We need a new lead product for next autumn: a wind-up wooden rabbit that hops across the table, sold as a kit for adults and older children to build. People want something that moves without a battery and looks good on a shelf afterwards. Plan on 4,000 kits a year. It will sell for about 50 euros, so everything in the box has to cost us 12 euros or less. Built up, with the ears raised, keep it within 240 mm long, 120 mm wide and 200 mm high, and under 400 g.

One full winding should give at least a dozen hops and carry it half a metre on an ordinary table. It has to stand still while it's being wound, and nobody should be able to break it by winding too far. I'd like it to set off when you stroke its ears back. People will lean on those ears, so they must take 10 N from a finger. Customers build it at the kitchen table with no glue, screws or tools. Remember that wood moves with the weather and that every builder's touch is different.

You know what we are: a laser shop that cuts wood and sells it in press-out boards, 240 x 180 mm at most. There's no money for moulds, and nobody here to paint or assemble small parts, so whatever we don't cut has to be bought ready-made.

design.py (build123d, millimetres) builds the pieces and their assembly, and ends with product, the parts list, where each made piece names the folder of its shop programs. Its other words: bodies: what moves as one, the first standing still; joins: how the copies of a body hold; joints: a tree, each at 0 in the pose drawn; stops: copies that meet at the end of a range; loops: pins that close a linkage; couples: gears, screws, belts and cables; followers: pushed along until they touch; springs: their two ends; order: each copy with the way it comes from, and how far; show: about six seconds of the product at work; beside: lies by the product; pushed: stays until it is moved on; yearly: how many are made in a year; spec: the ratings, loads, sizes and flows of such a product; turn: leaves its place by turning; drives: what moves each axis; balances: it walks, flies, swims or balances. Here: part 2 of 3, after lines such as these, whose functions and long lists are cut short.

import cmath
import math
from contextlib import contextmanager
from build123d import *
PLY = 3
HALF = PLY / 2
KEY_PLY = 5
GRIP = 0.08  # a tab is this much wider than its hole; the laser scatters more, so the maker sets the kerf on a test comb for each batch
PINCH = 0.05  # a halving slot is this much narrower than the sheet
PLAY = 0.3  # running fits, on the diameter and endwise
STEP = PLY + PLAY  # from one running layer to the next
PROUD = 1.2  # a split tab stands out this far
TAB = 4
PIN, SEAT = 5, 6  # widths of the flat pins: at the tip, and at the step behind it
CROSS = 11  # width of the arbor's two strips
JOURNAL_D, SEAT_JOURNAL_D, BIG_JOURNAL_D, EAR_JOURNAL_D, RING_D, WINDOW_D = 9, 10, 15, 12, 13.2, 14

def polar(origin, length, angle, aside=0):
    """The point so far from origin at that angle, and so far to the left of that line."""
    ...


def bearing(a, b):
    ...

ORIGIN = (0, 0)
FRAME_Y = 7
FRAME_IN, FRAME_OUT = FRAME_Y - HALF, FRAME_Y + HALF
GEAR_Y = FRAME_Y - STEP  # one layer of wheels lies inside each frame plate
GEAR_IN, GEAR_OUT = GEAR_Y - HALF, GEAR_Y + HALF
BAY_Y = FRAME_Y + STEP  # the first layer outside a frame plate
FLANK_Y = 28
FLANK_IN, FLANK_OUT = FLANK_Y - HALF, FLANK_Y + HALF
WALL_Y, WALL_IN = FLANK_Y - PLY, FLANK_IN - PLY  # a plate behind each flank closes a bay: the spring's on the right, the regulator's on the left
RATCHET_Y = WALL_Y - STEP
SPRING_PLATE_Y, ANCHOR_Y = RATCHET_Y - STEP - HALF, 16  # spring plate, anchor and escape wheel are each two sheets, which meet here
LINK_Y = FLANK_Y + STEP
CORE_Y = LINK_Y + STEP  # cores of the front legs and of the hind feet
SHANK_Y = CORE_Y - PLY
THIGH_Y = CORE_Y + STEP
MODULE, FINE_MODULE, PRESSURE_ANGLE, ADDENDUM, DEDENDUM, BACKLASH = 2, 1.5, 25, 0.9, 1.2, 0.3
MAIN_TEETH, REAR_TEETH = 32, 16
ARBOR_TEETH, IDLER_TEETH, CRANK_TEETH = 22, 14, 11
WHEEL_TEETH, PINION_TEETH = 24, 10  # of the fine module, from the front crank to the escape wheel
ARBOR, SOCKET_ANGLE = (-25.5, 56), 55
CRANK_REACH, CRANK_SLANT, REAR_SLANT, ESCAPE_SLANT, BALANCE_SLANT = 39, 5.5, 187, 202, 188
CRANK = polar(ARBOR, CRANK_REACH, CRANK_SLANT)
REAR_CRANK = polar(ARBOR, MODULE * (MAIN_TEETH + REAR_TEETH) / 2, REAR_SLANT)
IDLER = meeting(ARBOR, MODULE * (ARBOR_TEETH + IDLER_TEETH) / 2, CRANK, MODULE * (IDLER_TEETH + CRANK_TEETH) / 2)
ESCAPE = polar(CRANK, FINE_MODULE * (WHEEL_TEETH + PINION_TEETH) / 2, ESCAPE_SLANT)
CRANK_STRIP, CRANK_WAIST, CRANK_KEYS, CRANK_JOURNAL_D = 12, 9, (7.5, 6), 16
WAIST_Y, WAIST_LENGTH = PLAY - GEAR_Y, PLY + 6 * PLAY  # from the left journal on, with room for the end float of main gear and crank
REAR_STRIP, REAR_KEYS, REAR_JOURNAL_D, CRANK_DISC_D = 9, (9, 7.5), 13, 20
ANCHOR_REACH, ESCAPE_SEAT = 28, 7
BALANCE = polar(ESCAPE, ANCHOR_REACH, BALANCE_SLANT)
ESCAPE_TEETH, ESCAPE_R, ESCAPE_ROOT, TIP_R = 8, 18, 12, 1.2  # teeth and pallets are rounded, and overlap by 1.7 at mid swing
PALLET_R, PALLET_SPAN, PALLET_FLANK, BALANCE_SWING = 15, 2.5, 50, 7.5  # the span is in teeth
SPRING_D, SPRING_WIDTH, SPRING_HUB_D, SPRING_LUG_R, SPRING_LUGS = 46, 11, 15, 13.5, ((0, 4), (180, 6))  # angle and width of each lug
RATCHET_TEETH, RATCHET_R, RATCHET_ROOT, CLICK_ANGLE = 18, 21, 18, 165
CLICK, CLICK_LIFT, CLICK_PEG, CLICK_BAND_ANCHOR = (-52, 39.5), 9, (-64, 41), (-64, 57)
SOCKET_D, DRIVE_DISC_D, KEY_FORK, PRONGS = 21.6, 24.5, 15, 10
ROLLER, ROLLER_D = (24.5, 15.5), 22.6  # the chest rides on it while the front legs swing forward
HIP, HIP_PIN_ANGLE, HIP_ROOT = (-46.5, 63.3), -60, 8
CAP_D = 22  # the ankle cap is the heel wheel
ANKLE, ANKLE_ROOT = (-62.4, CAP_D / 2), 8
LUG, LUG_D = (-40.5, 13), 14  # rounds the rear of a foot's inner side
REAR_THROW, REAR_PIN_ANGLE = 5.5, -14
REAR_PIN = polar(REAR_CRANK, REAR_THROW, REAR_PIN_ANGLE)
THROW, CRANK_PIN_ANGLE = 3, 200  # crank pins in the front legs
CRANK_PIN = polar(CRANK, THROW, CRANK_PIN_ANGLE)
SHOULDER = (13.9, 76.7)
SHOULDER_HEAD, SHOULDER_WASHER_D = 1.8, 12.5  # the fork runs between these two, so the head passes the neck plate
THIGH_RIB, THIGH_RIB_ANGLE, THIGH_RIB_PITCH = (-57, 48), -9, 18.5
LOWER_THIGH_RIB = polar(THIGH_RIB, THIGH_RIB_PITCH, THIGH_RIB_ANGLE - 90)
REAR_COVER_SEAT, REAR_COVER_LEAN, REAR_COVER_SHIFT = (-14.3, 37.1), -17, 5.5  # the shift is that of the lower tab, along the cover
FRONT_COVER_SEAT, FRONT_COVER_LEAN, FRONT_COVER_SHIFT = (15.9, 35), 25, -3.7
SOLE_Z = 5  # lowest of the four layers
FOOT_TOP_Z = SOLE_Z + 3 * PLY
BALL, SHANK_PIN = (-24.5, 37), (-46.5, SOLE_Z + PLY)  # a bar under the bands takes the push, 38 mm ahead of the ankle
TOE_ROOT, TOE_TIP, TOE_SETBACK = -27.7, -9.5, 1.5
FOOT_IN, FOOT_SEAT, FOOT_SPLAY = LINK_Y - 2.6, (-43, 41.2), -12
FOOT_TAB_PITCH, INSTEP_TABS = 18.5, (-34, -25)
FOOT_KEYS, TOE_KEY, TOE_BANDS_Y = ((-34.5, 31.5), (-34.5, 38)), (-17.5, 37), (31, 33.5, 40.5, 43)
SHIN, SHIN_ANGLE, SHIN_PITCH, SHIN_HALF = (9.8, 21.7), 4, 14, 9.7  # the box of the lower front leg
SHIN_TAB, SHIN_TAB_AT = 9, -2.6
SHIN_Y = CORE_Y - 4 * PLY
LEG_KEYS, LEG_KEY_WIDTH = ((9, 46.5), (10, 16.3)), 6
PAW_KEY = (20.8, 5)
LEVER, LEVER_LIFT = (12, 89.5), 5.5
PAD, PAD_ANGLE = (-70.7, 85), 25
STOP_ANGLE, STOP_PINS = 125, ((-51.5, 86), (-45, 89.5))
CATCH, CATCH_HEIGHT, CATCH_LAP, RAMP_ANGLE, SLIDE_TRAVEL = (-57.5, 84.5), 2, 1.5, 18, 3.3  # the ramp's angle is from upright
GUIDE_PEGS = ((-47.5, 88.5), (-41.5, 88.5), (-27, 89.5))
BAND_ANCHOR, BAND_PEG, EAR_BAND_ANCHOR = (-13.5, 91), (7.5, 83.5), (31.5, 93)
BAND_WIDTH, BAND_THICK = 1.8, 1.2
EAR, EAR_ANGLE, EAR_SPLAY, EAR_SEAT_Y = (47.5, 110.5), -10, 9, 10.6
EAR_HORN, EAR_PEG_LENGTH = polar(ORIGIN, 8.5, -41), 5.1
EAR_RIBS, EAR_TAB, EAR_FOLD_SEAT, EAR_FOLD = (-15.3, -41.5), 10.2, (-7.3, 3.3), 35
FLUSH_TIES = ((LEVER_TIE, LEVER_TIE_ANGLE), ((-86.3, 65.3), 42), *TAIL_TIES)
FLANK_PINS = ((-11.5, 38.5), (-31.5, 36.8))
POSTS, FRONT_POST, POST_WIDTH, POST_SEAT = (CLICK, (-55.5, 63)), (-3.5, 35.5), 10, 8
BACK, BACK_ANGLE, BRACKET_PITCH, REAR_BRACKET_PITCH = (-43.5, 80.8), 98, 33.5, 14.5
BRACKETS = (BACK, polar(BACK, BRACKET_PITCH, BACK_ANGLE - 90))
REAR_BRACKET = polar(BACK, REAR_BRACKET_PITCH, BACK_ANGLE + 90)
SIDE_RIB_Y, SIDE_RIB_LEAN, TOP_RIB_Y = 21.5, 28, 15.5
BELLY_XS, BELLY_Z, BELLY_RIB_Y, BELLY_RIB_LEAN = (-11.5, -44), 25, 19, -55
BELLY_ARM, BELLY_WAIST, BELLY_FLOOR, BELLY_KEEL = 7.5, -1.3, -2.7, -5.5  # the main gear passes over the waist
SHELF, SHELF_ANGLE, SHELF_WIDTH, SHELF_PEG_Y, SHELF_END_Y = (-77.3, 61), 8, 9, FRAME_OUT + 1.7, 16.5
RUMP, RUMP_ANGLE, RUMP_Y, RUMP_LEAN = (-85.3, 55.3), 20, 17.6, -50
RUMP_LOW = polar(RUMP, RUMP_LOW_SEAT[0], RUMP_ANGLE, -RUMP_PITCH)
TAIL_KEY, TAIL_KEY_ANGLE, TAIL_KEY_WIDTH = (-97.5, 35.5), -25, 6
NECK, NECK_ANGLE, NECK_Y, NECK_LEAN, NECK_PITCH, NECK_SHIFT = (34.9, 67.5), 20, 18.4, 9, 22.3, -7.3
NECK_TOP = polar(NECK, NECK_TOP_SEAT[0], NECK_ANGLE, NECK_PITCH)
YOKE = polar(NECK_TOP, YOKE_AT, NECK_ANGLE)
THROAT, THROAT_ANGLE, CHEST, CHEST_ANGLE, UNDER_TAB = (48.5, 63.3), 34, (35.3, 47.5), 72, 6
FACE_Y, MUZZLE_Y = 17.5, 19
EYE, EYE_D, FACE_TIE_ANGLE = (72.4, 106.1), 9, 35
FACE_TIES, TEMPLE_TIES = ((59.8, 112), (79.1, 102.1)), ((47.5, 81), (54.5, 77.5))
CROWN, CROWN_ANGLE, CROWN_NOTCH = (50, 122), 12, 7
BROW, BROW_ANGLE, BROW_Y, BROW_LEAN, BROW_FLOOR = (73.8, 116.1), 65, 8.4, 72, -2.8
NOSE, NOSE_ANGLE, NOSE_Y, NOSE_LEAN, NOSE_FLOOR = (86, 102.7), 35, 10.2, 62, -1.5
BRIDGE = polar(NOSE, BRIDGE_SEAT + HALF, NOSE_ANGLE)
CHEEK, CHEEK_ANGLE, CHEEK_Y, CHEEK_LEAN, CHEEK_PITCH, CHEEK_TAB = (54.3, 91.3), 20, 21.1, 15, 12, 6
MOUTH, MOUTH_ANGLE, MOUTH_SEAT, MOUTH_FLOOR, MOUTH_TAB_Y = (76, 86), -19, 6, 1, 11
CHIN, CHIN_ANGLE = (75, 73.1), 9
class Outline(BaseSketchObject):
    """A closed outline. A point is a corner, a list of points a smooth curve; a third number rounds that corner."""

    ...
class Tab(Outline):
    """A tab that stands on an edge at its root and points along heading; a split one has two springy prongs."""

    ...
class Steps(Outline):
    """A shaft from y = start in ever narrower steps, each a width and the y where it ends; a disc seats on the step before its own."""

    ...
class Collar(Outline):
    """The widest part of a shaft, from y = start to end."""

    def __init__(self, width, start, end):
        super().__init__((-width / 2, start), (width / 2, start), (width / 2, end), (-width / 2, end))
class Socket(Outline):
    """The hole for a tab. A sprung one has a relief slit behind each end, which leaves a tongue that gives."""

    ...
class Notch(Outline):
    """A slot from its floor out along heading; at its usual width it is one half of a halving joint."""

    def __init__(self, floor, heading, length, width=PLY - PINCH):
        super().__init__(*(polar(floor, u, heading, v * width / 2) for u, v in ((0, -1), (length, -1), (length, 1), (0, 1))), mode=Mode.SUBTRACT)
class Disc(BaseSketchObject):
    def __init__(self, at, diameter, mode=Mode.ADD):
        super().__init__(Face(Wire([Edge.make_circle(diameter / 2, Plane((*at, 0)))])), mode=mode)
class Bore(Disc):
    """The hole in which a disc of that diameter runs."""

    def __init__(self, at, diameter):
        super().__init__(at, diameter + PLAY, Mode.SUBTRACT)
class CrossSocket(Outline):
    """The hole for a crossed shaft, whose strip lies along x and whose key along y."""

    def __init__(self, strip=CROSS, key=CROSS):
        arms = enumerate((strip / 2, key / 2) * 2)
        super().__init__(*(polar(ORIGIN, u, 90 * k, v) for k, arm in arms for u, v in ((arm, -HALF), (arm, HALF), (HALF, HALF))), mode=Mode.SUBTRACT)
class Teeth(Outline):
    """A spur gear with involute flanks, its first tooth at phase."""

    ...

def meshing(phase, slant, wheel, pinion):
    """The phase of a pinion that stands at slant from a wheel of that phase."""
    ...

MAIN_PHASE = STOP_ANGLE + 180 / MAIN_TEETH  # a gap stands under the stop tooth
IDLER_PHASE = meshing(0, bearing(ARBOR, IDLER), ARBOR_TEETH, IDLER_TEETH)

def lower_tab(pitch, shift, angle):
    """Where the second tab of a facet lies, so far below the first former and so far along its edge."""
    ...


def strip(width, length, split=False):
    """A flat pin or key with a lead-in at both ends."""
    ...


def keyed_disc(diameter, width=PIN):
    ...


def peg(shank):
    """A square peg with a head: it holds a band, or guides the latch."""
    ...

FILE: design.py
PEG_HEAD_Y, EAR_BAND_Y, CLICK_BAND_Y = FRAME_OUT + 2.8, 13.9, RATCHET_Y - PLY
SHORT_PEG, MIDDLE_PEG = PEG_HEAD_Y - FRAME_IN, PEG_HEAD_Y - GEAR_IN + PLAY


def make_short_peg():
    return peg(SHORT_PEG)


def make_middle_peg():
    return peg(MIDDLE_PEG)


def make_long_peg():
    return peg(PEG_HEAD_Y + HALF)


def band(span, eye):
    """A rubber band as it sits round two square pegs."""
    with BuildPart() as piece:
        with BuildSketch():
            with Locations((span / 2, 0)):
                SlotCenterToCenter(span, eye + 2 * BAND_THICK)
                SlotCenterToCenter(span, eye, mode=Mode.SUBTRACT)
        extrude(amount=BAND_WIDTH)
    return piece.part


def make_back_band():
    return band(math.dist(BAND_ANCHOR, BAND_PEG), 4.3)


def make_ear_band():
    return band(math.dist(EAR_BAND_ANCHOR, EAR_PEG), 4.5)


# ---------------------------------------------------------------- spring, ratchet and train

def make_spring_case():
    """Spiral spring of 9 x 0.32 x 2300 mm strip in its moulded case: 0.3 N m when wound and 0.19 after its 8 turns.

    Its outer end is a bridle that slips in the case once it is fully wound, so the key can't overload itself or the arbor.
    The lugs stand on its closed face, so it goes in one way only.
    """
    with BuildPart() as piece:
        Cylinder(SPRING_D / 2, SPRING_WIDTH - 2 * PLAY, align=(Align.CENTER, Align.CENTER, Align.MIN))
        Cylinder(RATCHET_ROOT - 1, SPRING_WIDTH, align=(Align.CENTER, Align.CENTER, Align.MIN))  # this boss leaves the click its end play
        Cylinder(SPRING_HUB_D / 2 + 0.1, SPRING_WIDTH - 1, align=(Align.CENTER, Align.CENTER, Align.MIN), mode=Mode.SUBTRACT)
        with BuildSketch(Plane.XY.offset(SPRING_WIDTH)):
            for angle, width in SPRING_LUGS:
                with Locations(polar(ORIGIN, SPRING_LUG_R, angle)):
                    Rectangle(PLY, width + GRIP, rotation=angle)
        extrude(amount=PLY)
    return piece.part


SPRING_OUT = RATCHET_Y - HALF
ARBOR_END = SPRING_OUT - 1.2


def make_spring_hub():
    with BuildPart() as piece:
        with BuildSketch():
            Circle(SPRING_HUB_D / 2)
            CrossSocket()
        extrude(amount=ARBOR_END - GEAR_OUT - PLY)
    return piece.part


def arbor_strip(heading):
    """One of the two, slotted from the middle along heading; both gears seat on the collar, and journals and hub on the gears."""
    with BuildPart() as piece:
        with BuildSketch():
            Collar(CROSS + 7, -GEAR_IN, GEAR_IN)
            Steps(0, (CROSS, ARBOR_END))
            Steps(0, (CROSS, -GEAR_OUT - PLY))
            Notch(ORIGIN, heading, ARBOR_END + 1)
        extrude(amount=PLY)
    return piece.part


def make_arbor_tongue():
    return arbor_strip(-90)


def make_arbor_fork():
    return arbor_strip(90)


def make_socket_fork():
    """Pins the socket disc and the drive disc to the ratchet wheel; the key goes in between its prongs."""
    with BuildPart() as piece:
        with BuildSketch():
            Steps(SPRING_OUT + 0.5, (PRONGS + 2, SPRING_OUT + 2 * PLY), (PRONGS, FLANK_OUT + 2.5))
            Notch((0, SPRING_OUT + 2 * PLY), 90, 9, KEY_PLY + PLAY)
        extrude(amount=PLY)
    return piece.part


def key_disc(diameter, slot, prongs, notched):
    with BuildPart() as piece:
        with BuildSketch():
            Circle(diameter / 2)
            Rectangle(KEY_FORK + PLAY, slot, mode=Mode.SUBTRACT)
            Socket(ORIGIN, 90, prongs)
            for angle in (90, 270) * notched:
                Disc(polar(ORIGIN, diameter / 2 + 0.4, angle), 3, Mode.SUBTRACT)
        extrude(amount=PLY)
    return piece.part


def make_socket_disc():
    return key_disc(SOCKET_D, 6.4, PRONGS, notched=True)


def make_drive_disc():
    return key_disc(DRIVE_DISC_D, KEY_PLY + PLAY, PRONGS + 2, notched=False)


def make_ratchet_wheel():
    """The key's prongs reach into it, and it turns the spring's case by its lugs."""
    first, step, land = CLICK_ANGLE - SOCKET_ANGLE, 360 / RATCHET_TEETH, 3
    with BuildPart() as piece:
        with BuildSketch():
            Outline(*(polar(ORIGIN, r, first + k * step + a) for k in range(RATCHET_TEETH) for r, a in ((RATCHET_R, -land), (RATCHET_R, 0), (RATCHET_ROOT, 0))))
            Rectangle(KEY_FORK + PLAY, KEY_PLY + PLAY, mode=Mode.SUBTRACT)
            Socket(ORIGIN, 90, PRONGS + 2)
            for angle, width in SPRING_LUGS:
                Socket(polar(ORIGIN, SPRING_LUG_R, angle), angle + 90, width)
        extrude(amount=PLY)
    return piece.part


def make_click():
    """A stiff pawl that a band holds in, and the spring's 15 N draws in further; nothing in it bends."""
    nose = polar(ARBOR, RATCHET_ROOT + 0.4, CLICK_ANGLE, 0.5)
    with BuildPart() as piece:
        with BuildSketch():
            Disc(CLICK, SEAT_JOURNAL_D + 6.5)
            Disc(CLICK_PEG, 8.5)
            Outline(nose, polar(nose, 4.5, CLICK_ANGLE), (-56, 47), polar(CLICK_PEG, 3.5, 90), polar(CLICK_PEG, 3.5, -90), CLICK, (-47.5, 45), (-47, 54.5))
            Bore(CLICK, SEAT_JOURNAL_D)
            Socket(CLICK_PEG, 0, PLY)
        extrude(amount=PLY)
    return piece.part


def make_click_band():
    return band(math.dist(CLICK_BAND_ANCHOR, CLICK_PEG), 4.3)


def make_winding_key():
    """Its neck takes 6 MPa when the spring's bridle slips."""
    fork = KEY_FORK / 2
    with BuildPart() as piece:
        with BuildSketch():
            Outline([(0, 0), (0.7, 11), (2.5, 21)], (11, 21, 0.5), (13.5, 7), (15, 7), (15, 4.5), (32, 4.5, 4), (39, fork, 4), (58, fork, 1), (58, 3.8, 1), (44, 3.8), (44, 0))
            for k in range(3):
                Disc((4.5 + 2.3 * k, 21.2), 1.5, Mode.SUBTRACT)
            mirror(about=Plane.XZ)
        extrude(amount=KEY_PLY)
    return piece.part


def cross_disc(diameter, strip=CROSS, key=CROSS):
    with BuildPart() as piece:
        with BuildSketch():
            Circle(diameter / 2)
            CrossSocket(strip, key)
        extrude(amount=PLY)
    return piece.part


def cross_gear(count, phase, strip=CROSS, key=CROSS, module=MODULE):
    with BuildPart() as piece:
        with BuildSketch():
            Teeth(count, phase, module)
            CrossSocket(strip, key)
        extrude(amount=PLY)
    return piece.part


def make_big_journal():
    return cross_disc(BIG_JOURNAL_D)


def make_journal():
    return keyed_disc(JOURNAL_D)


def make_seat_journal():
    return keyed_disc(SEAT_JOURNAL_D, SEAT)


def make_slit_ring():
    with BuildPart() as piece:
        with BuildSketch():
            Circle(RING_D / 2)
            Socket(ORIGIN, 0, PIN)
            Outline((0, -0.7), (4, -0.7), (7.5, -3.2), (7.5, 3.2), (4, 0.7), (0, 0.7), mode=Mode.SUBTRACT)
        extrude(amount=PLY)
    return piece.part


def make_short_pin():
    return strip(PIN, 2 * PLY)


def make_main_gear():
    return cross_gear(MAIN_TEETH, MAIN_PHASE)


def make_arbor_wheel():
    return cross_gear(ARBOR_TEETH, 0)


def make_idler():
    with BuildPart() as piece:
        with BuildSketch():
            Teeth(IDLER_TEETH, IDLER_PHASE)
            Bore(ORIGIN, JOURNAL_D)
        extrude(amount=PLY)
    return piece.part


def make_axle():
    """Ties the frame plates; the idler or the rollers run on journals beside its collar."""
    with BuildPart() as piece:
        with BuildSketch():
            Collar(JOURNAL_D + 4, 0, GEAR_IN - PLAY)
            Steps(GEAR_IN - PLAY, (PIN, FRAME_IN), (TAB, FRAME_OUT))
            mirror(about=Plane.XZ)
        extrude(amount=PLY)
    return piece.part


def make_chest_roller():
    holes, notches = 8, 20
    with BuildPart() as piece:
        with BuildSketch():
            Circle(ROLLER_D / 2)
            with PolarLocations(7.9, holes):
                Circle(1.7, mode=Mode.SUBTRACT)
            with PolarLocations(ROLLER_D / 2 + 0.5, notches, 180 / notches):
                Circle(0.8, mode=Mode.SUBTRACT)
            Bore(ORIGIN, JOURNAL_D)
        extrude(amount=PLY)
    return piece.part


CRANK_KEY_END, REAR_KEY_END = LINK_Y - HALF, FLANK_IN + PLAY


def make_crank_strip():
    """Runs from leg to leg and ends in the two crank pins; the main gear passes through its waist."""
    end = LINK_Y + HALF
    with BuildPart() as piece:
        with BuildSketch():
            Tab(ORIGIN, 90, CRANK_STRIP, end)
            Steps(end, (SEAT, CORE_Y + STEP - HALF), (PIN, end + 2 * STEP + 2.2), x=THROW)
            mirror(about=Plane.XZ)
            for heading in (0, 180):
                Notch(polar((0, WAIST_Y), CRANK_WAIST / 2, heading), heading, PLY, WAIST_LENGTH)
            Rectangle(PLY, 2 * CRANK_KEY_END, mode=Mode.SUBTRACT)
        extrude(amount=PLY)
    return piece.part


def make_crank_key():
    with BuildPart() as piece:
        with BuildSketch():
            Collar(CRANK_WAIST, HALF + PLY - BAY_Y, GEAR_IN)
            for way in (1, -1):
                Steps(0, (CRANK_KEYS[0], way * (WALL_IN - PLAY)), (CRANK_KEYS[1], way * (CRANK_KEY_END + GRIP / 2)))
        extrude(amount=PLY)
    return piece.part


def make_crank_pinion():
    return cross_gear(CRANK_TEETH, meshing(IDLER_PHASE, bearing(IDLER, CRANK), IDLER_TEETH, CRANK_TEETH) - CRANK_PIN_ANGLE, CRANK_STRIP, CRANK_KEYS[0])


def make_crank_wheel():
    return cross_gear(WHEEL_TEETH, 0, CRANK_STRIP, CRANK_KEYS[0], FINE_MODULE)


def make_crank_journal():
    return cross_disc(CRANK_JOURNAL_D, CRANK_STRIP, CRANK_KEYS[0])


def make_outer_crank_journal():
    return cross_disc(CRANK_JOURNAL_D, CRANK_STRIP, CRANK_KEYS[1])


def make_thrust_washer():
    return keyed_disc(CRANK_JOURNAL_D + 1, CRANK_STRIP)


def make_rear_strip():
    with BuildPart() as piece:
        with BuildSketch():
            Tab(ORIGIN, 90, REAR_STRIP, REAR_KEY_END + PLY)
            mirror(about=Plane.XZ)
            Rectangle(PLY, 2 * REAR_KEY_END, mode=Mode.SUBTRACT)
        extrude(amount=PLY)
    return piece.part


def make_rear_key():
    """A prong on one side of each end lets the crank discs go on one way only."""
    prong = REAR_KEYS[1] / 2 - HALF
    with BuildPart() as piece:
        with BuildSketch():
            Steps(0, (REAR_KEYS[0], REAR_KEY_END - PLY), (REAR_KEYS[1], REAR_KEY_END + GRIP / 2))
            Tab((HALF + prong / 2, REAR_KEY_END), 90, prong, PLY)
            mirror(about=Plane.XZ)
            Collar(REAR_KEYS[0] + 3, -GEAR_IN, GEAR_OUT)
        extrude(amount=PLY)
    return piece.part


def make_rear_pinion():
    return cross_gear(REAR_TEETH, meshing(MAIN_PHASE, REAR_SLANT, MAIN_TEETH, REAR_TEETH) - REAR_PIN_ANGLE - 90, REAR_STRIP, REAR_KEYS[0])


def make_rear_journal():
    return cross_disc(REAR_JOURNAL_D, REAR_STRIP, REAR_KEYS[0])


def make_outer_rear_journal():
    return cross_disc(REAR_JOURNAL_D, REAR_STRIP, REAR_KEYS[1])


def make_crank_disc():
    with BuildPart() as piece:
        with BuildSketch():
            Circle(CRANK_DISC_D / 2)
            Socket(ORIGIN, 90, REAR_STRIP)
            Notch(ORIGIN, 180, REAR_KEYS[1] / 2 + PLAY, PLY + PLAY)  # clears the prong that clocks it
            Socket((REAR_THROW, 0), 90, PIN)
        extrude(amount=PLY)
    return piece.part


def regulator_shaft(collar, *inner):
    """Runs between the left frame plate and the bearing plate; escape wheel or anchor seats on its collar."""
    seat = ANCHOR_Y - PLY
    with BuildPart() as piece:
        with BuildSketch():
            Collar(JOURNAL_D + 1.5, collar, seat)
            Steps(seat, (ESCAPE_SEAT, WALL_IN - PLAY), (PIN, FLANK_IN - PLAY))
            Steps(collar, *inner, (PIN, FRAME_IN + PLAY))
        extrude(amount=PLY)
    return piece.part


def make_escape_shaft():
    return regulator_shaft(BAY_Y + HALF, (SEAT, BAY_Y - HALF))


def make_balance_shaft():
    return regulator_shaft(BAY_Y - HALF)


def make_escape_pinion():
    with BuildPart() as piece:
        with BuildSketch():
            Teeth(PINION_TEETH, meshing(CRANK_PIN_ANGLE, ESCAPE_SLANT, WHEEL_TEETH, PINION_TEETH) - BALANCE_SLANT, FINE_MODULE)
            Socket(ORIGIN, 0, SEAT)
        extrude(amount=PLY)
    return piece.part


def make_escape_wheel():
    step = 360 / ESCAPE_TEETH
    with BuildPart() as piece:
        with BuildSketch():
            Outline(*(corner for k in range(ESCAPE_TEETH) for corner in ((*polar(ORIGIN, ESCAPE_R, k * step), TIP_R), polar(ORIGIN, ESCAPE_ROOT, (k + 0.5) * step))))
            Socket(ORIGIN, 0, ESCAPE_SEAT)
        extrude(amount=PLY)
    return piece.part


def make_anchor():
    """The escape wheel throws it to and fro, and its own inertia holds the train to about 4 hops a second."""
    angle = PALLET_SPAN * 180 / ESCAPE_TEETH
    tip = polar((-ANCHOR_REACH, 0), PALLET_R, angle)
    with BuildPart() as piece:
        with BuildSketch():
            Outline((-8, 0), (-8, 12.5, 4), polar(tip, 7, angle - PALLET_FLANK), (*tip, TIP_R), [(*polar(tip, 5.2, angle + PALLET_FLANK), 2), (0, 18.3), (10.5, 0)])
            mirror(about=Plane.XZ)
            Disc((0, -16.5), 20)  # weight
            Socket(ORIGIN, 0, ESCAPE_SEAT)
        extrude(amount=PLY)
    return piece.part


# ---------------------------------------------------------------- hind legs

def make_hip_pin():
    spacer = THIGH_Y - STEP - HALF
    with BuildPart() as piece:
        with BuildSketch():
            Collar(HIP_ROOT + 4, FLANK_OUT, spacer)
            Tab((0, FLANK_OUT), -90, HIP_ROOT, FLANK_OUT - WALL_IN)
            Steps(spacer, (SEAT, THIGH_Y + HALF + PLAY), (PIN, THIGH_Y + HALF + STEP + 2.2))
        extrude(amount=PLY)
    return piece.part


def make_hip_spacer():
    return keyed_disc(19, SEAT)


def make_thigh_core():
    with BuildPart() as piece:
        with BuildSketch():
            Disc(HIP, 21)
            Disc(ANKLE, 17)
            Outline((-55, 69), (-63.5, 62, 6), (-63, 48), (-63.5, 30), (-66, 17), (-57, 14), (-53, 30), (-45, 55))
            for at in (HIP, ANKLE):
                Bore(at, SEAT_JOURNAL_D)
            for at in (THIGH_RIB, LOWER_THIGH_RIB):
                Socket(at, THIGH_RIB_ANGLE)
        extrude(amount=PLY)
    return piece.part


RIB_BACK = SHANK_Y + HALF + PLAY


def thigh_rib(rear_shift, front_shift, rear_gap, front_gap, keel):
    """Lies on the inner face of the core, carries the three covers and keeps the shank on its crank pin."""
    face, back = THIGH_Y - HALF, RIB_BACK
    rear, front = polar(REAR_COVER_SEAT, rear_shift, -REAR_COVER_LEAN), polar(FRONT_COVER_SEAT, front_shift, -FRONT_COVER_LEAN)
    with BuildPart() as piece:
        with BuildSketch():
            Outline(polar(rear, -3.2, -REAR_COVER_LEAN), polar(rear, rear_gap, -REAR_COVER_LEAN), (polar(rear, rear_gap, -REAR_COVER_LEAN)[0], face),
                    (polar(front, -front_gap, -FRONT_COVER_LEAN)[0], face), polar(front, -front_gap, -FRONT_COVER_LEAN), polar(front, 3, -FRONT_COVER_LEAN),
                    (front[0] + 2, keel), *[(front[0] - 3, keel), (front[0] - 6, back)] * (keel < back), (rear[0] - 2.5, back, 1))
            Tab((0, face), length=2 * PLY)
            Tab(rear, 90 - REAR_COVER_LEAN)
            Tab(front, 90 - FRONT_COVER_LEAN)
        extrude(amount=PLY)
    return piece.part


def make_upper_thigh_rib():
    return thigh_rib(0, 0, 5, 4, 31)


def make_lower_thigh_rib():
    return thigh_rib(REAR_COVER_SHIFT, FRONT_COVER_SHIFT, 3.5, 3.5, RIB_BACK)


def cap_edge(first, last):
    """The arc that a cover keeps from the ankle cap."""
    return [polar(ANKLE, CAP_D / 2 + 0.5, a) for a in (first, (first + last) / 2, last)]


def make_thigh_cover():
    with BuildPart() as piece:
        with BuildSketch():
            start, middle, end = cap_edge(50, 112)
            Outline([end, (-64.5, 34), (-64, 48.5), (-65.3, 62.5), (-62.5, 71.5), (-54.5, 77), (-44.5, 76), (-37, 70.5), (-34, 63), (-36.5, 55.5), (-43, 51.5)],
                    [(-43, 51.5), (-48.7, 38.5), start], [start, middle, end])
            Disc(HIP, WINDOW_D, Mode.SUBTRACT)
            for at in (THIGH_RIB, LOWER_THIGH_RIB):
                Socket(at, THIGH_RIB_ANGLE, sprung=True)
        extrude(amount=PLY)
    return piece.part


def make_rear_thigh_cover():
    with BuildPart() as piece:
        with BuildSketch():
            Outline([(13.3, 26.3), (5, 25), (-4.5, 20), (-10, 12), (-9.3, 3.5), (-5, -5), (-2.4, -16.5), (-2.3, -32.5)], (-0.5, -32.5),
                    [(4.7, -28), (7, -16.5), (7.3, -2), (6, 11.5), (8.5, 20.5), (13.3, 26.3)])
            Socket(ORIGIN, THIGH_RIB_ANGLE, sprung=True)
            Socket(lower_tab(THIGH_RIB_PITCH, REAR_COVER_SHIFT, THIGH_RIB_ANGLE), THIGH_RIB_ANGLE, sprung=True)
        extrude(amount=PLY)
    return piece.part


def make_front_thigh_cover():
    with BuildPart() as piece:
        with BuildSketch():
            Outline([(5.8, 8), (4, -5), (-1.2, -17.5), (-7, -24.5)], (-12.3, -27.4), [(-13.6, -25), (-9.2, -10), (-4, 3.5)], [(-4, 3.5), (1.5, 5), (5.8, 8)])
            Socket(ORIGIN, THIGH_RIB_ANGLE, sprung=True)
            Socket(lower_tab(THIGH_RIB_PITCH, FRONT_COVER_SHIFT, THIGH_RIB_ANGLE), THIGH_RIB_ANGLE, sprung=True)
        extrude(amount=PLY)
    return piece.part


ANKLE_RING_Y = THIGH_Y + 2 * STEP


def make_ankle_pin():
    """Its root joins shank and foot core; thigh and heel wheel run on the journals of its step."""
    head = SHANK_Y - HALF
    with BuildPart() as piece:
        with BuildSketch():
            Collar(ANKLE_ROOT + 3, head - 2, head)
            Steps(head, (ANKLE_ROOT, CORE_Y + HALF), (SEAT, ANKLE_RING_Y - HALF), (PIN, ANKLE_RING_Y + HALF + 1.7))
        extrude(amount=PLY)
    return piece.part


def make_ankle_cap():
    with BuildPart() as piece:
        with BuildSketch():
            Circle(CAP_D / 2)
            Bore(ORIGIN, SEAT_JOURNAL_D)
        extrude(amount=PLY)
    return piece.part


FOOT_JOINT, SHANK_END, HEEL_R = -38, -41.5, 9  # the first is the floor of the halving joint between core and midsole; the heel stays 2 off the floor
CORE_LOW, CORE_TOP = ANKLE[1] - HEEL_R, FOOT_TOP_Z - HALF


def make_foot_core():
    front = TOE_ROOT - 2.6
    with BuildPart() as piece:
        with BuildSketch():
            Outline([polar(ANKLE, HEEL_R, angle) for angle in (270, 170, 70)], (-48, CORE_TOP), (front, CORE_TOP), (front, CORE_LOW, 1))
            Socket(ANKLE, 0, ANKLE_ROOT)
            Socket(SHANK_PIN, 0, PIN)
            Notch((FOOT_JOINT, SOLE_Z + PLY), 0, 10)
        extrude(amount=PLY)
    return piece.part


def make_shank():
    """Pinned to the foot core; it stands up behind the thigh to the rear crank."""
    rise = bearing(ANKLE, REAR_PIN)
    with BuildPart() as piece:
        with BuildSketch():
            Disc(REAR_PIN, JOURNAL_D + 7)
            Outline(polar(REAR_PIN, 0, rise, 4), [polar(ANKLE, HEEL_R, angle) for angle in (rise + 85, 225, 270)], (SHANK_END, CORE_LOW, 1), (SHANK_END, CORE_TOP),
                    (-55.5, CORE_TOP, 8), polar(REAR_PIN, 0, rise, -4))
            Bore(REAR_PIN, JOURNAL_D)
            Socket(ANKLE, 0, ANKLE_ROOT)
            Socket(SHANK_PIN, 0, PIN)
        extrude(amount=PLY)
    return piece.part


def foot_edge(x, out=0):
    """The point at x of the line along which the outer side of the foot lies, or so much further out."""
    return (x, FOOT_SEAT[1] + (x - FOOT_SEAT[0]) * math.tan(math.radians(-FOOT_SPLAY)) + out)


def foot_layer(tip, heel=None, nose=0, keys=(), outer_tab=None, inner_tab=None, ball=False, sprung=False):
    """One of the four level layers of a hind foot; one with a heel has a neck round which the bands go."""
    toe = -17.3
    with BuildPart() as piece:
        with BuildSketch():
            rear = heel or [foot_edge(TOE_ROOT), (TOE_ROOT, FOOT_IN)]
            Outline((tip, FOOT_IN, 0.6), (tip, 44.2), (*foot_edge(tip - 2, PLY + 1.2), 2), foot_edge(toe - nose, PLY + 1.2), foot_edge(toe - nose), *rear)
            if heel:
                for floor, heading in ((TOE_BANDS_Y[1] + 1.1, -90), (TOE_BANDS_Y[2] - 1.1, 90)):
                    Notch((TOE_ROOT - 1.1, floor), heading, 9, 2.2)
            for at in (TOE_KEY, *keys):
                Socket(at, sprung=sprung)
            if outer_tab is not None:
                Tab(polar(FOOT_SEAT, outer_tab, -FOOT_SPLAY), 90 - FOOT_SPLAY)
            if inner_tab is not None:
                Tab((inner_tab, FOOT_IN), -90)
            if ball:
                Socket(BALL, 90)
        extrude(amount=PLY)
    return piece.part


def make_toe_sole():
    return foot_layer(TOE_TIP - TOE_SETBACK, ball=True)


def make_foot_ball():
    with BuildPart() as piece:
        with BuildSketch():
            Collar(TOE_BANDS_Y[-1] - TOE_BANDS_Y[0] + 2 * BAND_WIDTH, BAND_THICK, SOLE_Z - HALF)
            Tab((0, SOLE_Z - HALF))
        extrude(amount=PLY)
    return piece.part


def make_midsole():
    outer, inner = CORE_Y + (PLY - PINCH) / 2, CORE_Y - (PLY - PINCH) / 2
    heel = [foot_edge(-47), (-47, outer), (FOOT_JOINT, outer), (FOOT_JOINT, inner), (SHANK_END, inner), (SHANK_END, FOOT_IN)]
    return foot_layer(TOE_TIP, heel, 2.5, FOOT_KEYS, 0, INSTEP_TABS[0])


def make_toe_layer():
    return foot_layer(TOE_TIP, None, 2.5, (), FOOT_TAB_PITCH, INSTEP_TABS[1])


def make_foot_top():
    return foot_layer(TOE_TIP - TOE_SETBACK, [foot_edge(-45.5), (-44, FOOT_IN, 3)], 0, FOOT_KEYS, sprung=True)


def make_foot_key():
    return strip(TAB, 3 * PLY)


def make_toe_key():
    return strip(TAB, 4 * PLY)


def make_outer_foot_side():
    with BuildPart() as piece:
        with BuildSketch():
            Outline((-10.3, -6, 0.3), (26, -5.5), (26, -1.7), (23.3, -1.7), (23.3, 4.7), (26, 4.7), (26, 7.8), (-2.5, 8, 0.5))
            Socket(ORIGIN, sprung=True)
            Socket((FOOT_TAB_PITCH, PLY), sprung=True)
        extrude(amount=PLY)
    return piece.part


def make_inner_foot_side():
    with BuildPart() as piece:
        with BuildSketch():
            Outline((-44, 2.5, 3), (-11, 3.5, 2), (-11, 15, 2), (-38, 15.5), (-44.5, 17.7), (-52, 20, 1.5), (-53, 11, 3))
            Disc(LUG, LUG_D)
            for k, x in enumerate(INSTEP_TABS, 1):
                Socket((x, SOLE_Z + k * PLY))
        extrude(amount=PLY)
    return piece.part

def make_toe_band():
    low, high = SOLE_Z - HALF, FOOT_TOP_Z + HALF
    with BuildPart() as piece:
        with BuildSketch() as toe:
            Outline((TOE_ROOT, low), (BALL[0] - HALF, BAND_THICK), (BALL[0] + HALF, BAND_THICK), (TOE_TIP - TOE_SETBACK, low), (TOE_TIP, low + PLY), (TOE_TIP, high - PLY), (TOE_TIP - TOE_SETBACK, high), (TOE_ROOT, high))
            inside = toe.sketch
            offset(amount=BAND_THICK)
            add(inside, mode=Mode.SUBTRACT)
        extrude(amount=BAND_WIDTH)
    return piece.part


# ---------------------------------------------------------------- front legs

SHIN_SPACERS = (SHIN, polar(SHIN, SHIN_PITCH, SHIN_ANGLE + 90))
LEG_CROWN = [(24.5, 62), (27, 74), (25.5, 81.5), (20.5, 86.5), (13.5, 88.3), (7, 87), (1.5, 82.5), (-1, 74)]
HEEL = [(0.2, 12), (3.5, 4), (9, 0.2), (14, 0.8)]


def shin_point(u, v):
    return polar(SHIN, u, SHIN_ANGLE, v)


def make_leg_cover():
    with BuildPart() as piece:
        with BuildSketch():
            Outline(LEG_CROWN, (-3.5, 46, 30), HEEL, (19.3, 14, 10), (19.3, 44.5, 20))
            for at in (SHOULDER, CRANK_PIN):
                Disc(at, WINDOW_D, Mode.SUBTRACT)
            for at in LEG_KEYS:
                Socket(at, SHIN_ANGLE, LEG_KEY_WIDTH)
            Socket(shin_point(SHIN_TAB_AT, 0), SHIN_ANGLE, SHIN_TAB)
        extrude(amount=PLY)
    return piece.part


def shin_plate(core):
    """The core of a front leg, or the plate that closes its box on the inside."""
    low, high = -7, SHIN_PITCH + 6
    with BuildPart() as piece:
        with BuildSketch():
            upper = [(19.3, 44.5), LEG_CROWN, (-3.3, 47), (-3, 43)] if core else []
            Outline(shin_point(SHIN_HALF, low), shin_point(SHIN_HALF, high), *upper, shin_point(-SHIN_HALF, high), shin_point(-SHIN_HALF, -12), HEEL[1:], (22, 0.8, 1), (25, 5, 2))
            if core:
                Socket(SHOULDER, SHIN_ANGLE, PIN)
                Bore(CRANK_PIN, SEAT_JOURNAL_D)
            for at in LEG_KEYS[not core:]:
                Socket(at, SHIN_ANGLE, LEG_KEY_WIDTH)
            for at in SHIN_SPACERS:
                Socket(polar(at, SHIN_TAB_AT, SHIN_ANGLE), SHIN_ANGLE, SHIN_TAB)
            Socket(PAW_KEY)
        extrude(amount=PLY)
    return piece.part


def make_leg_core():
    return shin_plate(core=True)


def make_inner_shin_plate():
    return shin_plate(core=False)


def shin_spacer(layers):
    middle, depth = (CORE_Y + SHIN_Y) / 2, CORE_Y - SHIN_Y - PLY
    with BuildPart() as piece:
        with BuildSketch():
            with Locations((0, middle)):
                Rectangle(2 * SHIN_HALF, depth)
            Tab((SHIN_TAB_AT, CORE_Y - HALF), 90, SHIN_TAB, layers * PLY)
            Tab((SHIN_TAB_AT, SHIN_Y + HALF), -90, SHIN_TAB)
            Tab((SHIN_HALF, middle), 0)
            Tab((-SHIN_HALF, middle), 180)
        extrude(amount=PLY)
    return piece.part


def make_lower_shin_spacer():
    return shin_spacer(2)


def make_upper_shin_spacer():
    return shin_spacer(1)


def shin_wall(low):
    middle, inner, outer = (CORE_Y + SHIN_Y) / 2, SHIN_Y - HALF, CORE_Y + HALF
    with BuildPart() as piece:
        with BuildSketch():
            Outline((low, inner, 1), (SHIN_PITCH + 6, inner, 2), (SHIN_PITCH + 6, outer, 1), (low, outer, 1))
            for x in (0, SHIN_PITCH):
                Socket((x, middle), 90, sprung=True)
        extrude(amount=PLY)
    return piece.part


def make_front_shin_wall():
    return shin_wall(-7)


def make_rear_shin_wall():
    return shin_wall(-12)


def leg_key(shank):
    with BuildPart() as piece:
        with BuildSketch():
            Outline((-5.7, 0), (5.7, 0), [(5.7, 2), (0, 3.2), (-5.7, 2)])
            Tab(ORIGIN, -90, LEG_KEY_WIDTH, shank)
        extrude(amount=PLY)
    return piece.part


def make_upper_leg_key():
    return leg_key(2 * PLY)


def make_lower_leg_key():
    return leg_key(CORE_Y - SHIN_Y + 2 * PLY)


def toe(*runs):
    with BuildPart() as piece:
        with BuildSketch():
            Outline(*runs)
            Socket(PAW_KEY)
        extrude(amount=PLY)
    return piece.part


def make_outer_toe():
    return toe([(19.2, 12.7), (23.8, 8.3), (25.2, 3.3), (21, 0)], (14.4, 0.4))


def make_middle_toe():
    return toe([(18, 14.3), (25.5, 11.3), (28.2, 5), (23, 0)], (15, 0.3), (14.5, 10))


def make_toe_spacer():
    return toe([(18, 11), (23, 9), (25, 5), (22, 0.9)], (15, 0.8), (14.5, 9))


def make_paw_key():
    return strip(TAB, 7 * PLY + 2 * PROUD, split=True)


def make_shoulder_pin():
    """Its steps seat the journal that runs in the fork, with its washer, and the leg."""
    head = FLANK_IN - PLAY
    with BuildPart() as piece:
        with BuildSketch():
            Outline((-6.5, head), (6.5, head), (6.5, head - SHOULDER_HEAD, 1), (-6.5, head - SHOULDER_HEAD, 1))
            Steps(head, (SEAT + 2, FLANK_IN + PLAY), (SEAT, CORE_Y - HALF), (PIN, CORE_Y + STEP + HALF + 2.2))
        extrude(amount=PLY)
    return piece.part


def make_shoulder_washer():
    """Wider than the fork, it keeps the top of the leg from leaning inward."""
    return keyed_disc(SHOULDER_WASHER_D, SEAT)


# ---------------------------------------------------------------- places

RIGHT, LEFT = 1, -1
OUT, IN, UP = Vector(0, -1, 0), Vector(0, 1, 0), Vector(0, 0, 1)  # as for the right side


def toward(angle):
    x, z = polar(ORIGIN, 1, angle)
    return Vector(x, 0, z)


def spot(at, y=0):
    return (at[0], -y, at[1])


def side(y, at=ORIGIN, angle=0):
    """The middle plane of a plate that stands fore and aft, y to the right."""
    return Plane(spot(at, y), x_dir=toward(angle), z_dir=OUT)


def level(z):
    """The middle plane of a level plate, with y outward."""
    return Plane((0, 0, z), x_dir=(1, 0, 0), z_dir=-UP)


def edgewise(plate, at, angle):
    """A piece that stands square on a plate: x along angle, y along the plate's normal."""
    u, v = polar(ORIGIN, 1, angle)
    way = plate.x_dir * u + plate.y_dir * v
    return Plane(plate.from_local_coords(at), x_dir=way, z_dir=way.cross(plate.z_dir))


def across(at, angle=0, y=0):
    return edgewise(side(y), at, angle)


def inward(at, y):
    """As across, for a peg whose head is on the left."""
    return Plane(spot(at, y), x_dir=(1, 0, 0), z_dir=UP)


def facing(former, seat, lean, turn):
    """A facet on the tab at seat, leaning toward the former's x; the former's edge runs at turn in the facet."""
    (a, b), (c, d) = polar(ORIGIN, 1, -lean), polar(ORIGIN, 1, -turn)
    edge, normal = former.x_dir * a + former.y_dir * b, former.y_dir * a - former.x_dir * b
    return Plane(former.from_local_coords(seat) + normal * HALF, x_dir=edge * c + normal.cross(edge) * d, z_dir=normal)


EAR_BLADE = facing(across(EAR, EAR_ANGLE), (0, EAR_SEAT_Y), EAR_SPLAY, 0)
EAR_PEG = tuple(EAR_BLADE.from_local_coords((*EAR_HORN, PLY)))[::2]


class Kit:
    """The building instructions: each step places one copy, and says where it comes from and what it is pressed to."""

    def __init__(self):
        self.places, self.bodies, self.joins, self.steps = {}, {}, [], []
        self.body, self.hand = "frame", RIGHT

    def handed(self, v):
        return Vector(v.X, v.Y * self.hand, v.Z)

    def put(self, piece, plane, *on, way=None, travel=20, thick=PLY, join="press", **words):
        """The plane and the way are given for the right side; on the left the same piece is turned over."""
        normal = self.handed(plane.z_dir) * self.hand
        places = self.places.setdefault(piece, [])
        places.append(Plane(self.handed(plane.origin) - normal * thick / 2, self.handed(plane.x_dir), normal).location)
        copy = f"{piece}-{len(places)}"
        self.bodies.setdefault(self.body, []).append(copy)
        self.press(copy, *on, join=join)
        self.steps.append({"put": [copy], **(words or {"from": tuple(self.handed(way or OUT)), "travel": travel})})
        return copy

    def facet(self, piece, plane, *on):
        return self.put(piece, plane, *on, way=plane.z_dir, travel=12)

    def press(self, copy, *on, join="press"):
        self.joins += [[copy, other, join] for other in on]

    @contextmanager
    def aside(self, name, way=OUT, travel=60):
        """What is put inside this block is built on the bench, and then goes in as one."""
        steps, self.steps = self.steps, []
        yield
        self.steps[0] = {"put": self.steps[0]["put"]}
        self.steps = [*steps, {"group": name, "steps": self.steps}, {"put": ["@" + name], "from": tuple(self.handed(way)), "travel": travel}]

    def both_sides(self):
        for self.hand, name in ((RIGHT, "right"), (LEFT, "left")):
            yield name
        self.hand = RIGHT


kit = Kit()
put, facet = kit.put, kit.facet

# The left frame plate takes the ties, the skull keel and the tail
frame = {"left": put("Frame plate", side(-FRAME_Y))}
kit.steps[0] = {"put": [frame["left"]]}
flush_ties = [put("Frame tie", across(*tie_place), frame["left"]) for tie_place in FLUSH_TIES]
eye_tie, *face_ties = [put(name, across(at, FACE_TIE_ANGLE), frame["left"]) for name, at in zip(("Face tie", "Brow tie", "Face tie"), (EYE, *FACE_TIES))]
temple_ties = [put("Face tie", across(at, FACE_TIE_ANGLE), frame["left"]) for at in TEMPLE_TIES]
with kit.aside("lever pin"):
    lever_pin = put("Lever pin", across(LEVER), frame["left"])
    put("Journal", side(-STEP, LEVER), lever_pin, way=IN)
idler_axle = put("Axle", across(IDLER, bearing(ARBOR, IDLER) + 90), frame["left"])
with kit.aside("roller"):
    roller_axle = put("Axle", across(ROLLER), frame["left"])
    for hand in kit.both_sides():
        kit.body = "frame"
        put("Journal", side(GEAR_Y - PLAY, ROLLER), roller_axle)
        kit.body = f"{hand} roller"
        put("Chest roller", side(GEAR_Y, ROLLER))
kit.body = "frame"
keel = put("Skull keel", side(0), eye_tie, *face_ties, travel=30)
with kit.aside("tail"):
    tail_key = put("Tail key", across(TAIL_KEY, TAIL_KEY_ANGLE))
    for _ in kit.both_sides():
        put("Tail root", side(HALF), tail_key, *flush_ties[2:])
        for k, name in enumerate(("Long tail slat", "Middle tail slat", "Short tail slat"), 1):
            put(name, side(HALF + k * PLY), tail_key)

# The shafts go in between the frame plates; the main gear is first laid into the crank's waist
with kit.aside("arbor and crank"):
    kit.body = "crank"
    crank_strip = put("Crank strip", across(CRANK, CRANK_PIN_ANGLE))
    crank = (crank_strip, put("Crank key", across(CRANK, CRANK_PIN_ANGLE + 90), crank_strip, way=toward(CRANK_PIN_ANGLE + 90)))
    crank_pinion = put("Crank pinion", side(GEAR_Y, CRANK, CRANK_PIN_ANGLE), *crank, travel=45)
    put("Crank journal", side(GEAR_Y + PLY, CRANK, CRANK_PIN_ANGLE), *crank, travel=40)
    put("Crank journal", side(PLY - BAY_Y, CRANK, CRANK_PIN_ANGLE), *crank, way=IN, travel=40)
    with kit.aside("arbor", toward(CRANK_SLANT + 180), 20):
        kit.body = "main gear"
        tongue = put("Arbor tongue", across(ARBOR))
        arbor = (tongue, put("Arbor fork", across(ARBOR, 90), tongue, way=IN, travel=35))
        main_gear = put("Main gear", side(-GEAR_Y, ARBOR), *arbor, way=IN)
        arbor_wheel = put("Arbor wheel", side(GEAR_Y, ARBOR), *arbor)
        for _ in kit.both_sides():
            put("Big journal", side(GEAR_Y + PLY, ARBOR), *arbor)
kit.body = "frame"
put("Journal", side(GEAR_Y - PLAY, IDLER, bearing(ARBOR, IDLER) + 90), idler_axle)
kit.body = "idler"
idler = put("Idler", side(GEAR_Y, IDLER), travel=45)

kit.body = "rear crank"
with kit.aside("rear crank"):
    rear_strip = put("Rear strip", across(REAR_CRANK, REAR_PIN_ANGLE + 90))
    rear_crank = (rear_strip, put("Rear key", across(REAR_CRANK, REAR_PIN_ANGLE + 180), rear_strip, way=-toward(REAR_PIN_ANGLE)))
    rear_pinion = put("Rear pinion", side(-GEAR_Y, REAR_CRANK, REAR_PIN_ANGLE + 90), *rear_crank, way=IN, travel=35)
    for _ in kit.both_sides():
        put("Rear journal", side(GEAR_Y + PLY, REAR_CRANK, REAR_PIN_ANGLE + 90), *rear_crank, travel=30)

kit.body = "spine lever"
with kit.aside("spine lever"):
    lever = put("Spine lever", side(0))
    pins = [put("Flank pin", across(at, 0, -HALF), lever, way=IN) for at in STOP_PINS]
    put("Stop tooth", side(-PLY), *pins, way=IN)
    catch = put("Catch", across(CATCH, 90), lever, way=IN)
kit.body = "latch"
latch = put("Latch slide", side(GEAR_Y))

kit.body = "ears"
with kit.aside("ear shaft"):
    ear_shaft = put("Ear shaft", across(EAR, EAR_ANGLE))
    ear_finger = put("Ear finger", side(GEAR_Y, EAR), ear_shaft)
    put("Ear washer", side(-GEAR_Y, EAR, EAR_ANGLE), ear_shaft, way=IN)
    for _ in kit.both_sides():
        put("Ear journal", side(GEAR_Y + PLY, EAR, EAR_ANGLE), ear_shaft)

# The right frame plate closes the works
kit.body = "frame"
with kit.aside("right frame plate", travel=45):
    frame["right"] = put("Frame plate", side(FRAME_Y), *flush_ties, eye_tie, *face_ties, *temple_ties, lever_pin, idler_axle, roller_axle)
    shelves = {"right": put("Rump shelf", across(SHELF, SHELF_ANGLE), frame["right"], way=IN)}
kit.hand = LEFT
shelves["left"] = put("Shelf end", across(SHELF, SHELF_ANGLE), frame["left"])
kit.hand = RIGHT
frames = tuple(frame.values())
kit.body = "spine lever"
put("Lever pad", across(PAD, PAD_ANGLE), lever, way=toward(PAD_ANGLE + 90))
put("Long peg", inward(BAND_PEG, -PEG_HEAD_Y), lever, way=IN)
kit.body = "latch"
put("Middle peg", across(BAND_PEG, 0, PEG_HEAD_Y), latch)
kit.body = "frame"
for at in GUIDE_PEGS:
    put("Short peg", across(at, 0, FRAME_OUT), frame["right"])
back_bands, posts, rump_ties = {}, {}, {}
for hand in kit.both_sides():
    put("Short peg", across(BAND_ANCHOR, 0, PEG_HEAD_Y), frame[hand])
    back_bands[hand] = put("Back band", side(BAY_Y, BAND_ANCHOR, bearing(BAND_ANCHOR, BAND_PEG)), thick=BAND_WIDTH, in_place="wound")
    put("Shelf peg", side(SHELF_PEG_Y, polar(SHELF, 0, SHELF_ANGLE, HALF), SHELF_ANGLE), shelves[hand], way=toward(SHELF_ANGLE + 90), travel=8)
    posts[hand] = [put("Long post", across(at, 90), frame[hand]) for at in POSTS]
    rump_ties[hand] = [put(name, across(at, RUMP_ANGLE), frame[hand]) for name, at in (("Upper rump tie", RUMP), ("Lower rump tie", RUMP_LOW))]

# The regulator lies outside the left frame plate
kit.hand, kit.body = LEFT, "crank"
crank_wheel = put("Crank wheel", side(BAY_Y, CRANK, CRANK_PIN_ANGLE), *crank, travel=40)
kit.body = "escape wheel"
with kit.aside("escape wheel", travel=30):
    shaft = put("Escape shaft", across(ESCAPE, BALANCE_SLANT))
    escape_wheel, _ = [put("Escape wheel", side(ANCHOR_Y + y, ESCAPE, BALANCE_SLANT), shaft) for y in (-HALF, HALF)]
    escape_pinion = put("Escape pinion", side(BAY_Y, ESCAPE, BALANCE_SLANT), shaft, way=IN)
    for y, way in ((FRAME_Y + PLAY, IN), (WALL_Y - PLAY, OUT)):
        put("Journal", side(y, ESCAPE, BALANCE_SLANT), shaft, way=way)
kit.body = "balance"
with kit.aside("balance", travel=30):
    shaft = put("Balance shaft", across(BALANCE, BALANCE_SLANT))
    anchor, _ = [put("Anchor", side(ANCHOR_Y + y, BALANCE, BALANCE_SLANT), shaft) for y in (-HALF, HALF)]
    for y, way in ((FRAME_Y + PLAY, IN), (WALL_Y - PLAY, OUT)):
        put("Journal", side(y, BALANCE, BALANCE_SLANT), shaft, way=way)

# The spring, its ratchet and the click lie outside the right one
kit.hand, kit.body = RIGHT, "frame"
front_post = put("Short post", across(FRONT_POST, 90), frame["right"])
for y in (-HALF, HALF):
    put("Spring plate", side(SPRING_PLATE_Y + y), front_post, *posts["right"], travel=30)
put("Seat journal", side(RATCHET_Y, CLICK, 90), posts["right"][0])
kit.body = "barrel"
spring_case = put("Spring case", side(SPRING_OUT - SPRING_WIDTH / 2, ARBOR, SOCKET_ANGLE), thick=SPRING_WIDTH, travel=30)
kit.body = "main gear"
spring_hub = put("Spring hub", side(ARBOR_END, ARBOR), *arbor, thick=2 * (ARBOR_END - GEAR_OUT - PLY))
kit.steps[-2]["put"] += kit.steps.pop()["put"]
kit.body = "barrel"
ratchet = put("Ratchet wheel", side(RATCHET_Y, ARBOR, SOCKET_ANGLE), spring_case)
fork = put("Socket fork", across(ARBOR, SOCKET_ANGLE + 90), ratchet)
put("Drive disc", side(RATCHET_Y + PLY, ARBOR, SOCKET_ANGLE), fork)
put("Socket disc", side(RATCHET_Y + 2 * PLY, ARBOR, SOCKET_ANGLE), fork)
kit.body = "click"
with kit.aside("click", travel=20):
    click = put("Click", side(RATCHET_Y))
    put("Short peg", inward(CLICK_PEG, RATCHET_Y + HALF - SHORT_PEG), click, way=IN)

# Neck
kit.body, neck = "frame", {}
for hand in kit.both_sides():
    neck[hand] = (put("Neck post", across(NECK, NECK_ANGLE), frame[hand]), put("Neck bracket", across(NECK_TOP, NECK_ANGLE), frame[hand]))
put("Yoke", across(YOKE, NECK_ANGLE + 90), *frames, *(bracket for _, bracket in neck.values()), way=toward(NECK_ANGLE + 90))
for hand in kit.both_sides():
    facet("Neck plate", facing(across(NECK, NECK_ANGLE), (0, NECK_Y), NECK_LEAN, NECK_ANGLE), *neck[hand])

# Flanks, the ribs of the back and the belly
walls, flanks, shoulder_pins = {}, {}, {}
for hand in kit.both_sides():
    kit.body = "crank"
    put("Outer crank journal", side(WALL_Y - PLAY, CRANK, CRANK_PIN_ANGLE), *crank, travel=25)
    kit.body = "rear crank"
    put("Outer rear journal", side(REAR_KEY_END - HALF, REAR_CRANK, REAR_PIN_ANGLE + 90), *rear_crank)
    kit.body = "frame"
    if hand == "left":
        walls[hand] = put("Bearing plate", side(WALL_Y), *posts[hand], travel=30)
    else:
        with kit.aside("inner flank", travel=30):
            walls[hand] = put("Inner flank", side(WALL_Y), *posts[hand])
            put("Middle peg", inward(CLICK_BAND_ANCHOR, FLANK_IN - MIDDLE_PEG), walls[hand], way=IN)
        click_band = put("Click band", side(CLICK_BAND_Y, CLICK_BAND_ANCHOR, bearing(CLICK_BAND_ANCHOR, CLICK_PEG)), thick=BAND_WIDTH, in_place="wound")
    brackets = [put("Rib bracket", across(at, BACK_ANGLE), frame[hand]) for at in BRACKETS]
    rear_bracket = put("Rear bracket", across(REAR_BRACKET, BACK_ANGLE), frame[hand])
    flanks[hand] = put(f"{hand.title()} flank", side(FLANK_Y), *brackets)
    for at in FLANK_PINS:
        put("Flank pin", across(at, 90, FLANK_IN), flanks[hand], walls[hand])
    kit.body = f"{hand} front leg"
    with kit.aside(f"{hand} shoulder pin", UP, 20):
        shoulder_pins[hand] = put("Shoulder pin", across(SHOULDER, SHIN_ANGLE))
        put("Seat journal", side(FLANK_Y + PLAY, SHOULDER, SHIN_ANGLE), shoulder_pins[hand])
        put("Shoulder washer", side(LINK_Y, SHOULDER, SHIN_ANGLE), shoulder_pins[hand])
    kit.body = "frame"
    put("Top rib", side(TOP_RIB_Y), *brackets, rear_bracket, way=toward(BACK_ANGLE))
    facet("Side rib", facing(across(BACK, BACK_ANGLE), (0, SIDE_RIB_Y), SIDE_RIB_LEAN, 90), *brackets)
    facet("Rump plate", facing(across(RUMP, RUMP_ANGLE), (0, RUMP_Y), RUMP_LEAN, 90), *rump_ties[hand])
belly = [put("Belly former", across((x, BELLY_Z), 90), *frames, way=-UP) for x in BELLY_XS]
put("Belly plate", level(BELLY_Z + BELLY_KEEL - HALF), *belly, way=-UP, travel=8)
for _ in kit.both_sides():
    facet("Belly rib", facing(across((BELLY_XS[0], BELLY_Z), 90), (0, BELLY_RIB_Y), BELLY_RIB_LEAN, 90), *belly)

# Throat and head
for name, at, angle in (("Chest plate", CHEST, CHEST_ANGLE), ("Throat plate", THROAT, THROAT_ANGLE), ("Chin plate", CHIN, CHIN_ANGLE)):
    put(name, across(at, angle), *frames, way=toward(angle - 90), travel=10)
brow_former = put("Brow former", across(BROW, BROW_ANGLE), *frames, keel, way=toward(BROW_ANGLE))
nose_former = put("Nose former", across(NOSE, NOSE_ANGLE), *frames, keel, way=toward(NOSE_ANGLE))
mouth_former = put("Mouth former", across(MOUTH, MOUTH_ANGLE), *frames, way=toward(MOUTH_ANGLE))
for k, name in enumerate(("Whisker pad", "Inner lip", "Middle lip", "Outer lip")):
    put(name, across(polar(MOUTH, MOUTH_SEAT + HALF + k * PLY, MOUTH_ANGLE), MOUTH_ANGLE + 90), mouth_former, way=toward(MOUTH_ANGLE))
put("Crown plate", across(CROWN, CROWN_ANGLE), keel, way=toward(CROWN_ANGLE + 90))
put("Nose bridge", across(BRIDGE, NOSE_ANGLE + 90), keel, nose_former, way=toward(NOSE_ANGLE))
ear_bands = {}
for hand in kit.both_sides():
    kit.body = "frame"
    put("Middle peg", across(EAR_BAND_ANCHOR, 0, FRAME_IN + MIDDLE_PEG), frame[hand])
    kit.body = "ears"
    with kit.aside(f"{hand} ear", EAR_BLADE.z_dir, 20):
        blade = put("Ear blade", EAR_BLADE, ear_shaft)
        ribs = [put("Ear rib", edgewise(EAR_BLADE, (x, 0), 90), blade, way=-EAR_BLADE.z_dir) for x in EAR_RIBS]
        facet("Ear fold", facing(edgewise(EAR_BLADE, ORIGIN, 90), EAR_FOLD_SEAT, EAR_FOLD, 90), *ribs)
        facet("Ear overlay", EAR_BLADE.offset(PLY), *ribs)
        put("Ear peg", edgewise(EAR_BLADE.offset(EAR_PEG_LENGTH - HALF), EAR_HORN, 0), blade, way=EAR_BLADE.z_dir)
    kit.body = "frame"
    ear_bands[hand] = put("Ear band", side(EAR_BAND_Y, EAR_BAND_ANCHOR, bearing(EAR_BAND_ANCHOR, EAR_PEG)), thick=BAND_WIDTH, in_place="wound")
    cheek_bracket = put("Cheek bracket", across(CHEEK, CHEEK_ANGLE), frame[hand])
    put("Temple plate", side(FACE_Y), *temple_ties)
    put("Eye plate", side(FACE_Y), *face_ties)
    put("Eye", side(FACE_Y, EYE, FACE_TIE_ANGLE), eye_tie)
    put("Muzzle plate", side(MUZZLE_Y), mouth_former)
    facet("Cheek plate", facing(across(CHEEK, CHEEK_ANGLE), (0, CHEEK_Y), CHEEK_LEAN, CHEEK_ANGLE), cheek_bracket)
    facet("Nose plate", facing(across(NOSE, NOSE_ANGLE), (0, NOSE_Y), NOSE_LEAN, 90), nose_former)
    facet("Brow plate", facing(across(BROW, BROW_ANGLE), (0, BROW_Y), BROW_LEAN, 90), brow_former)
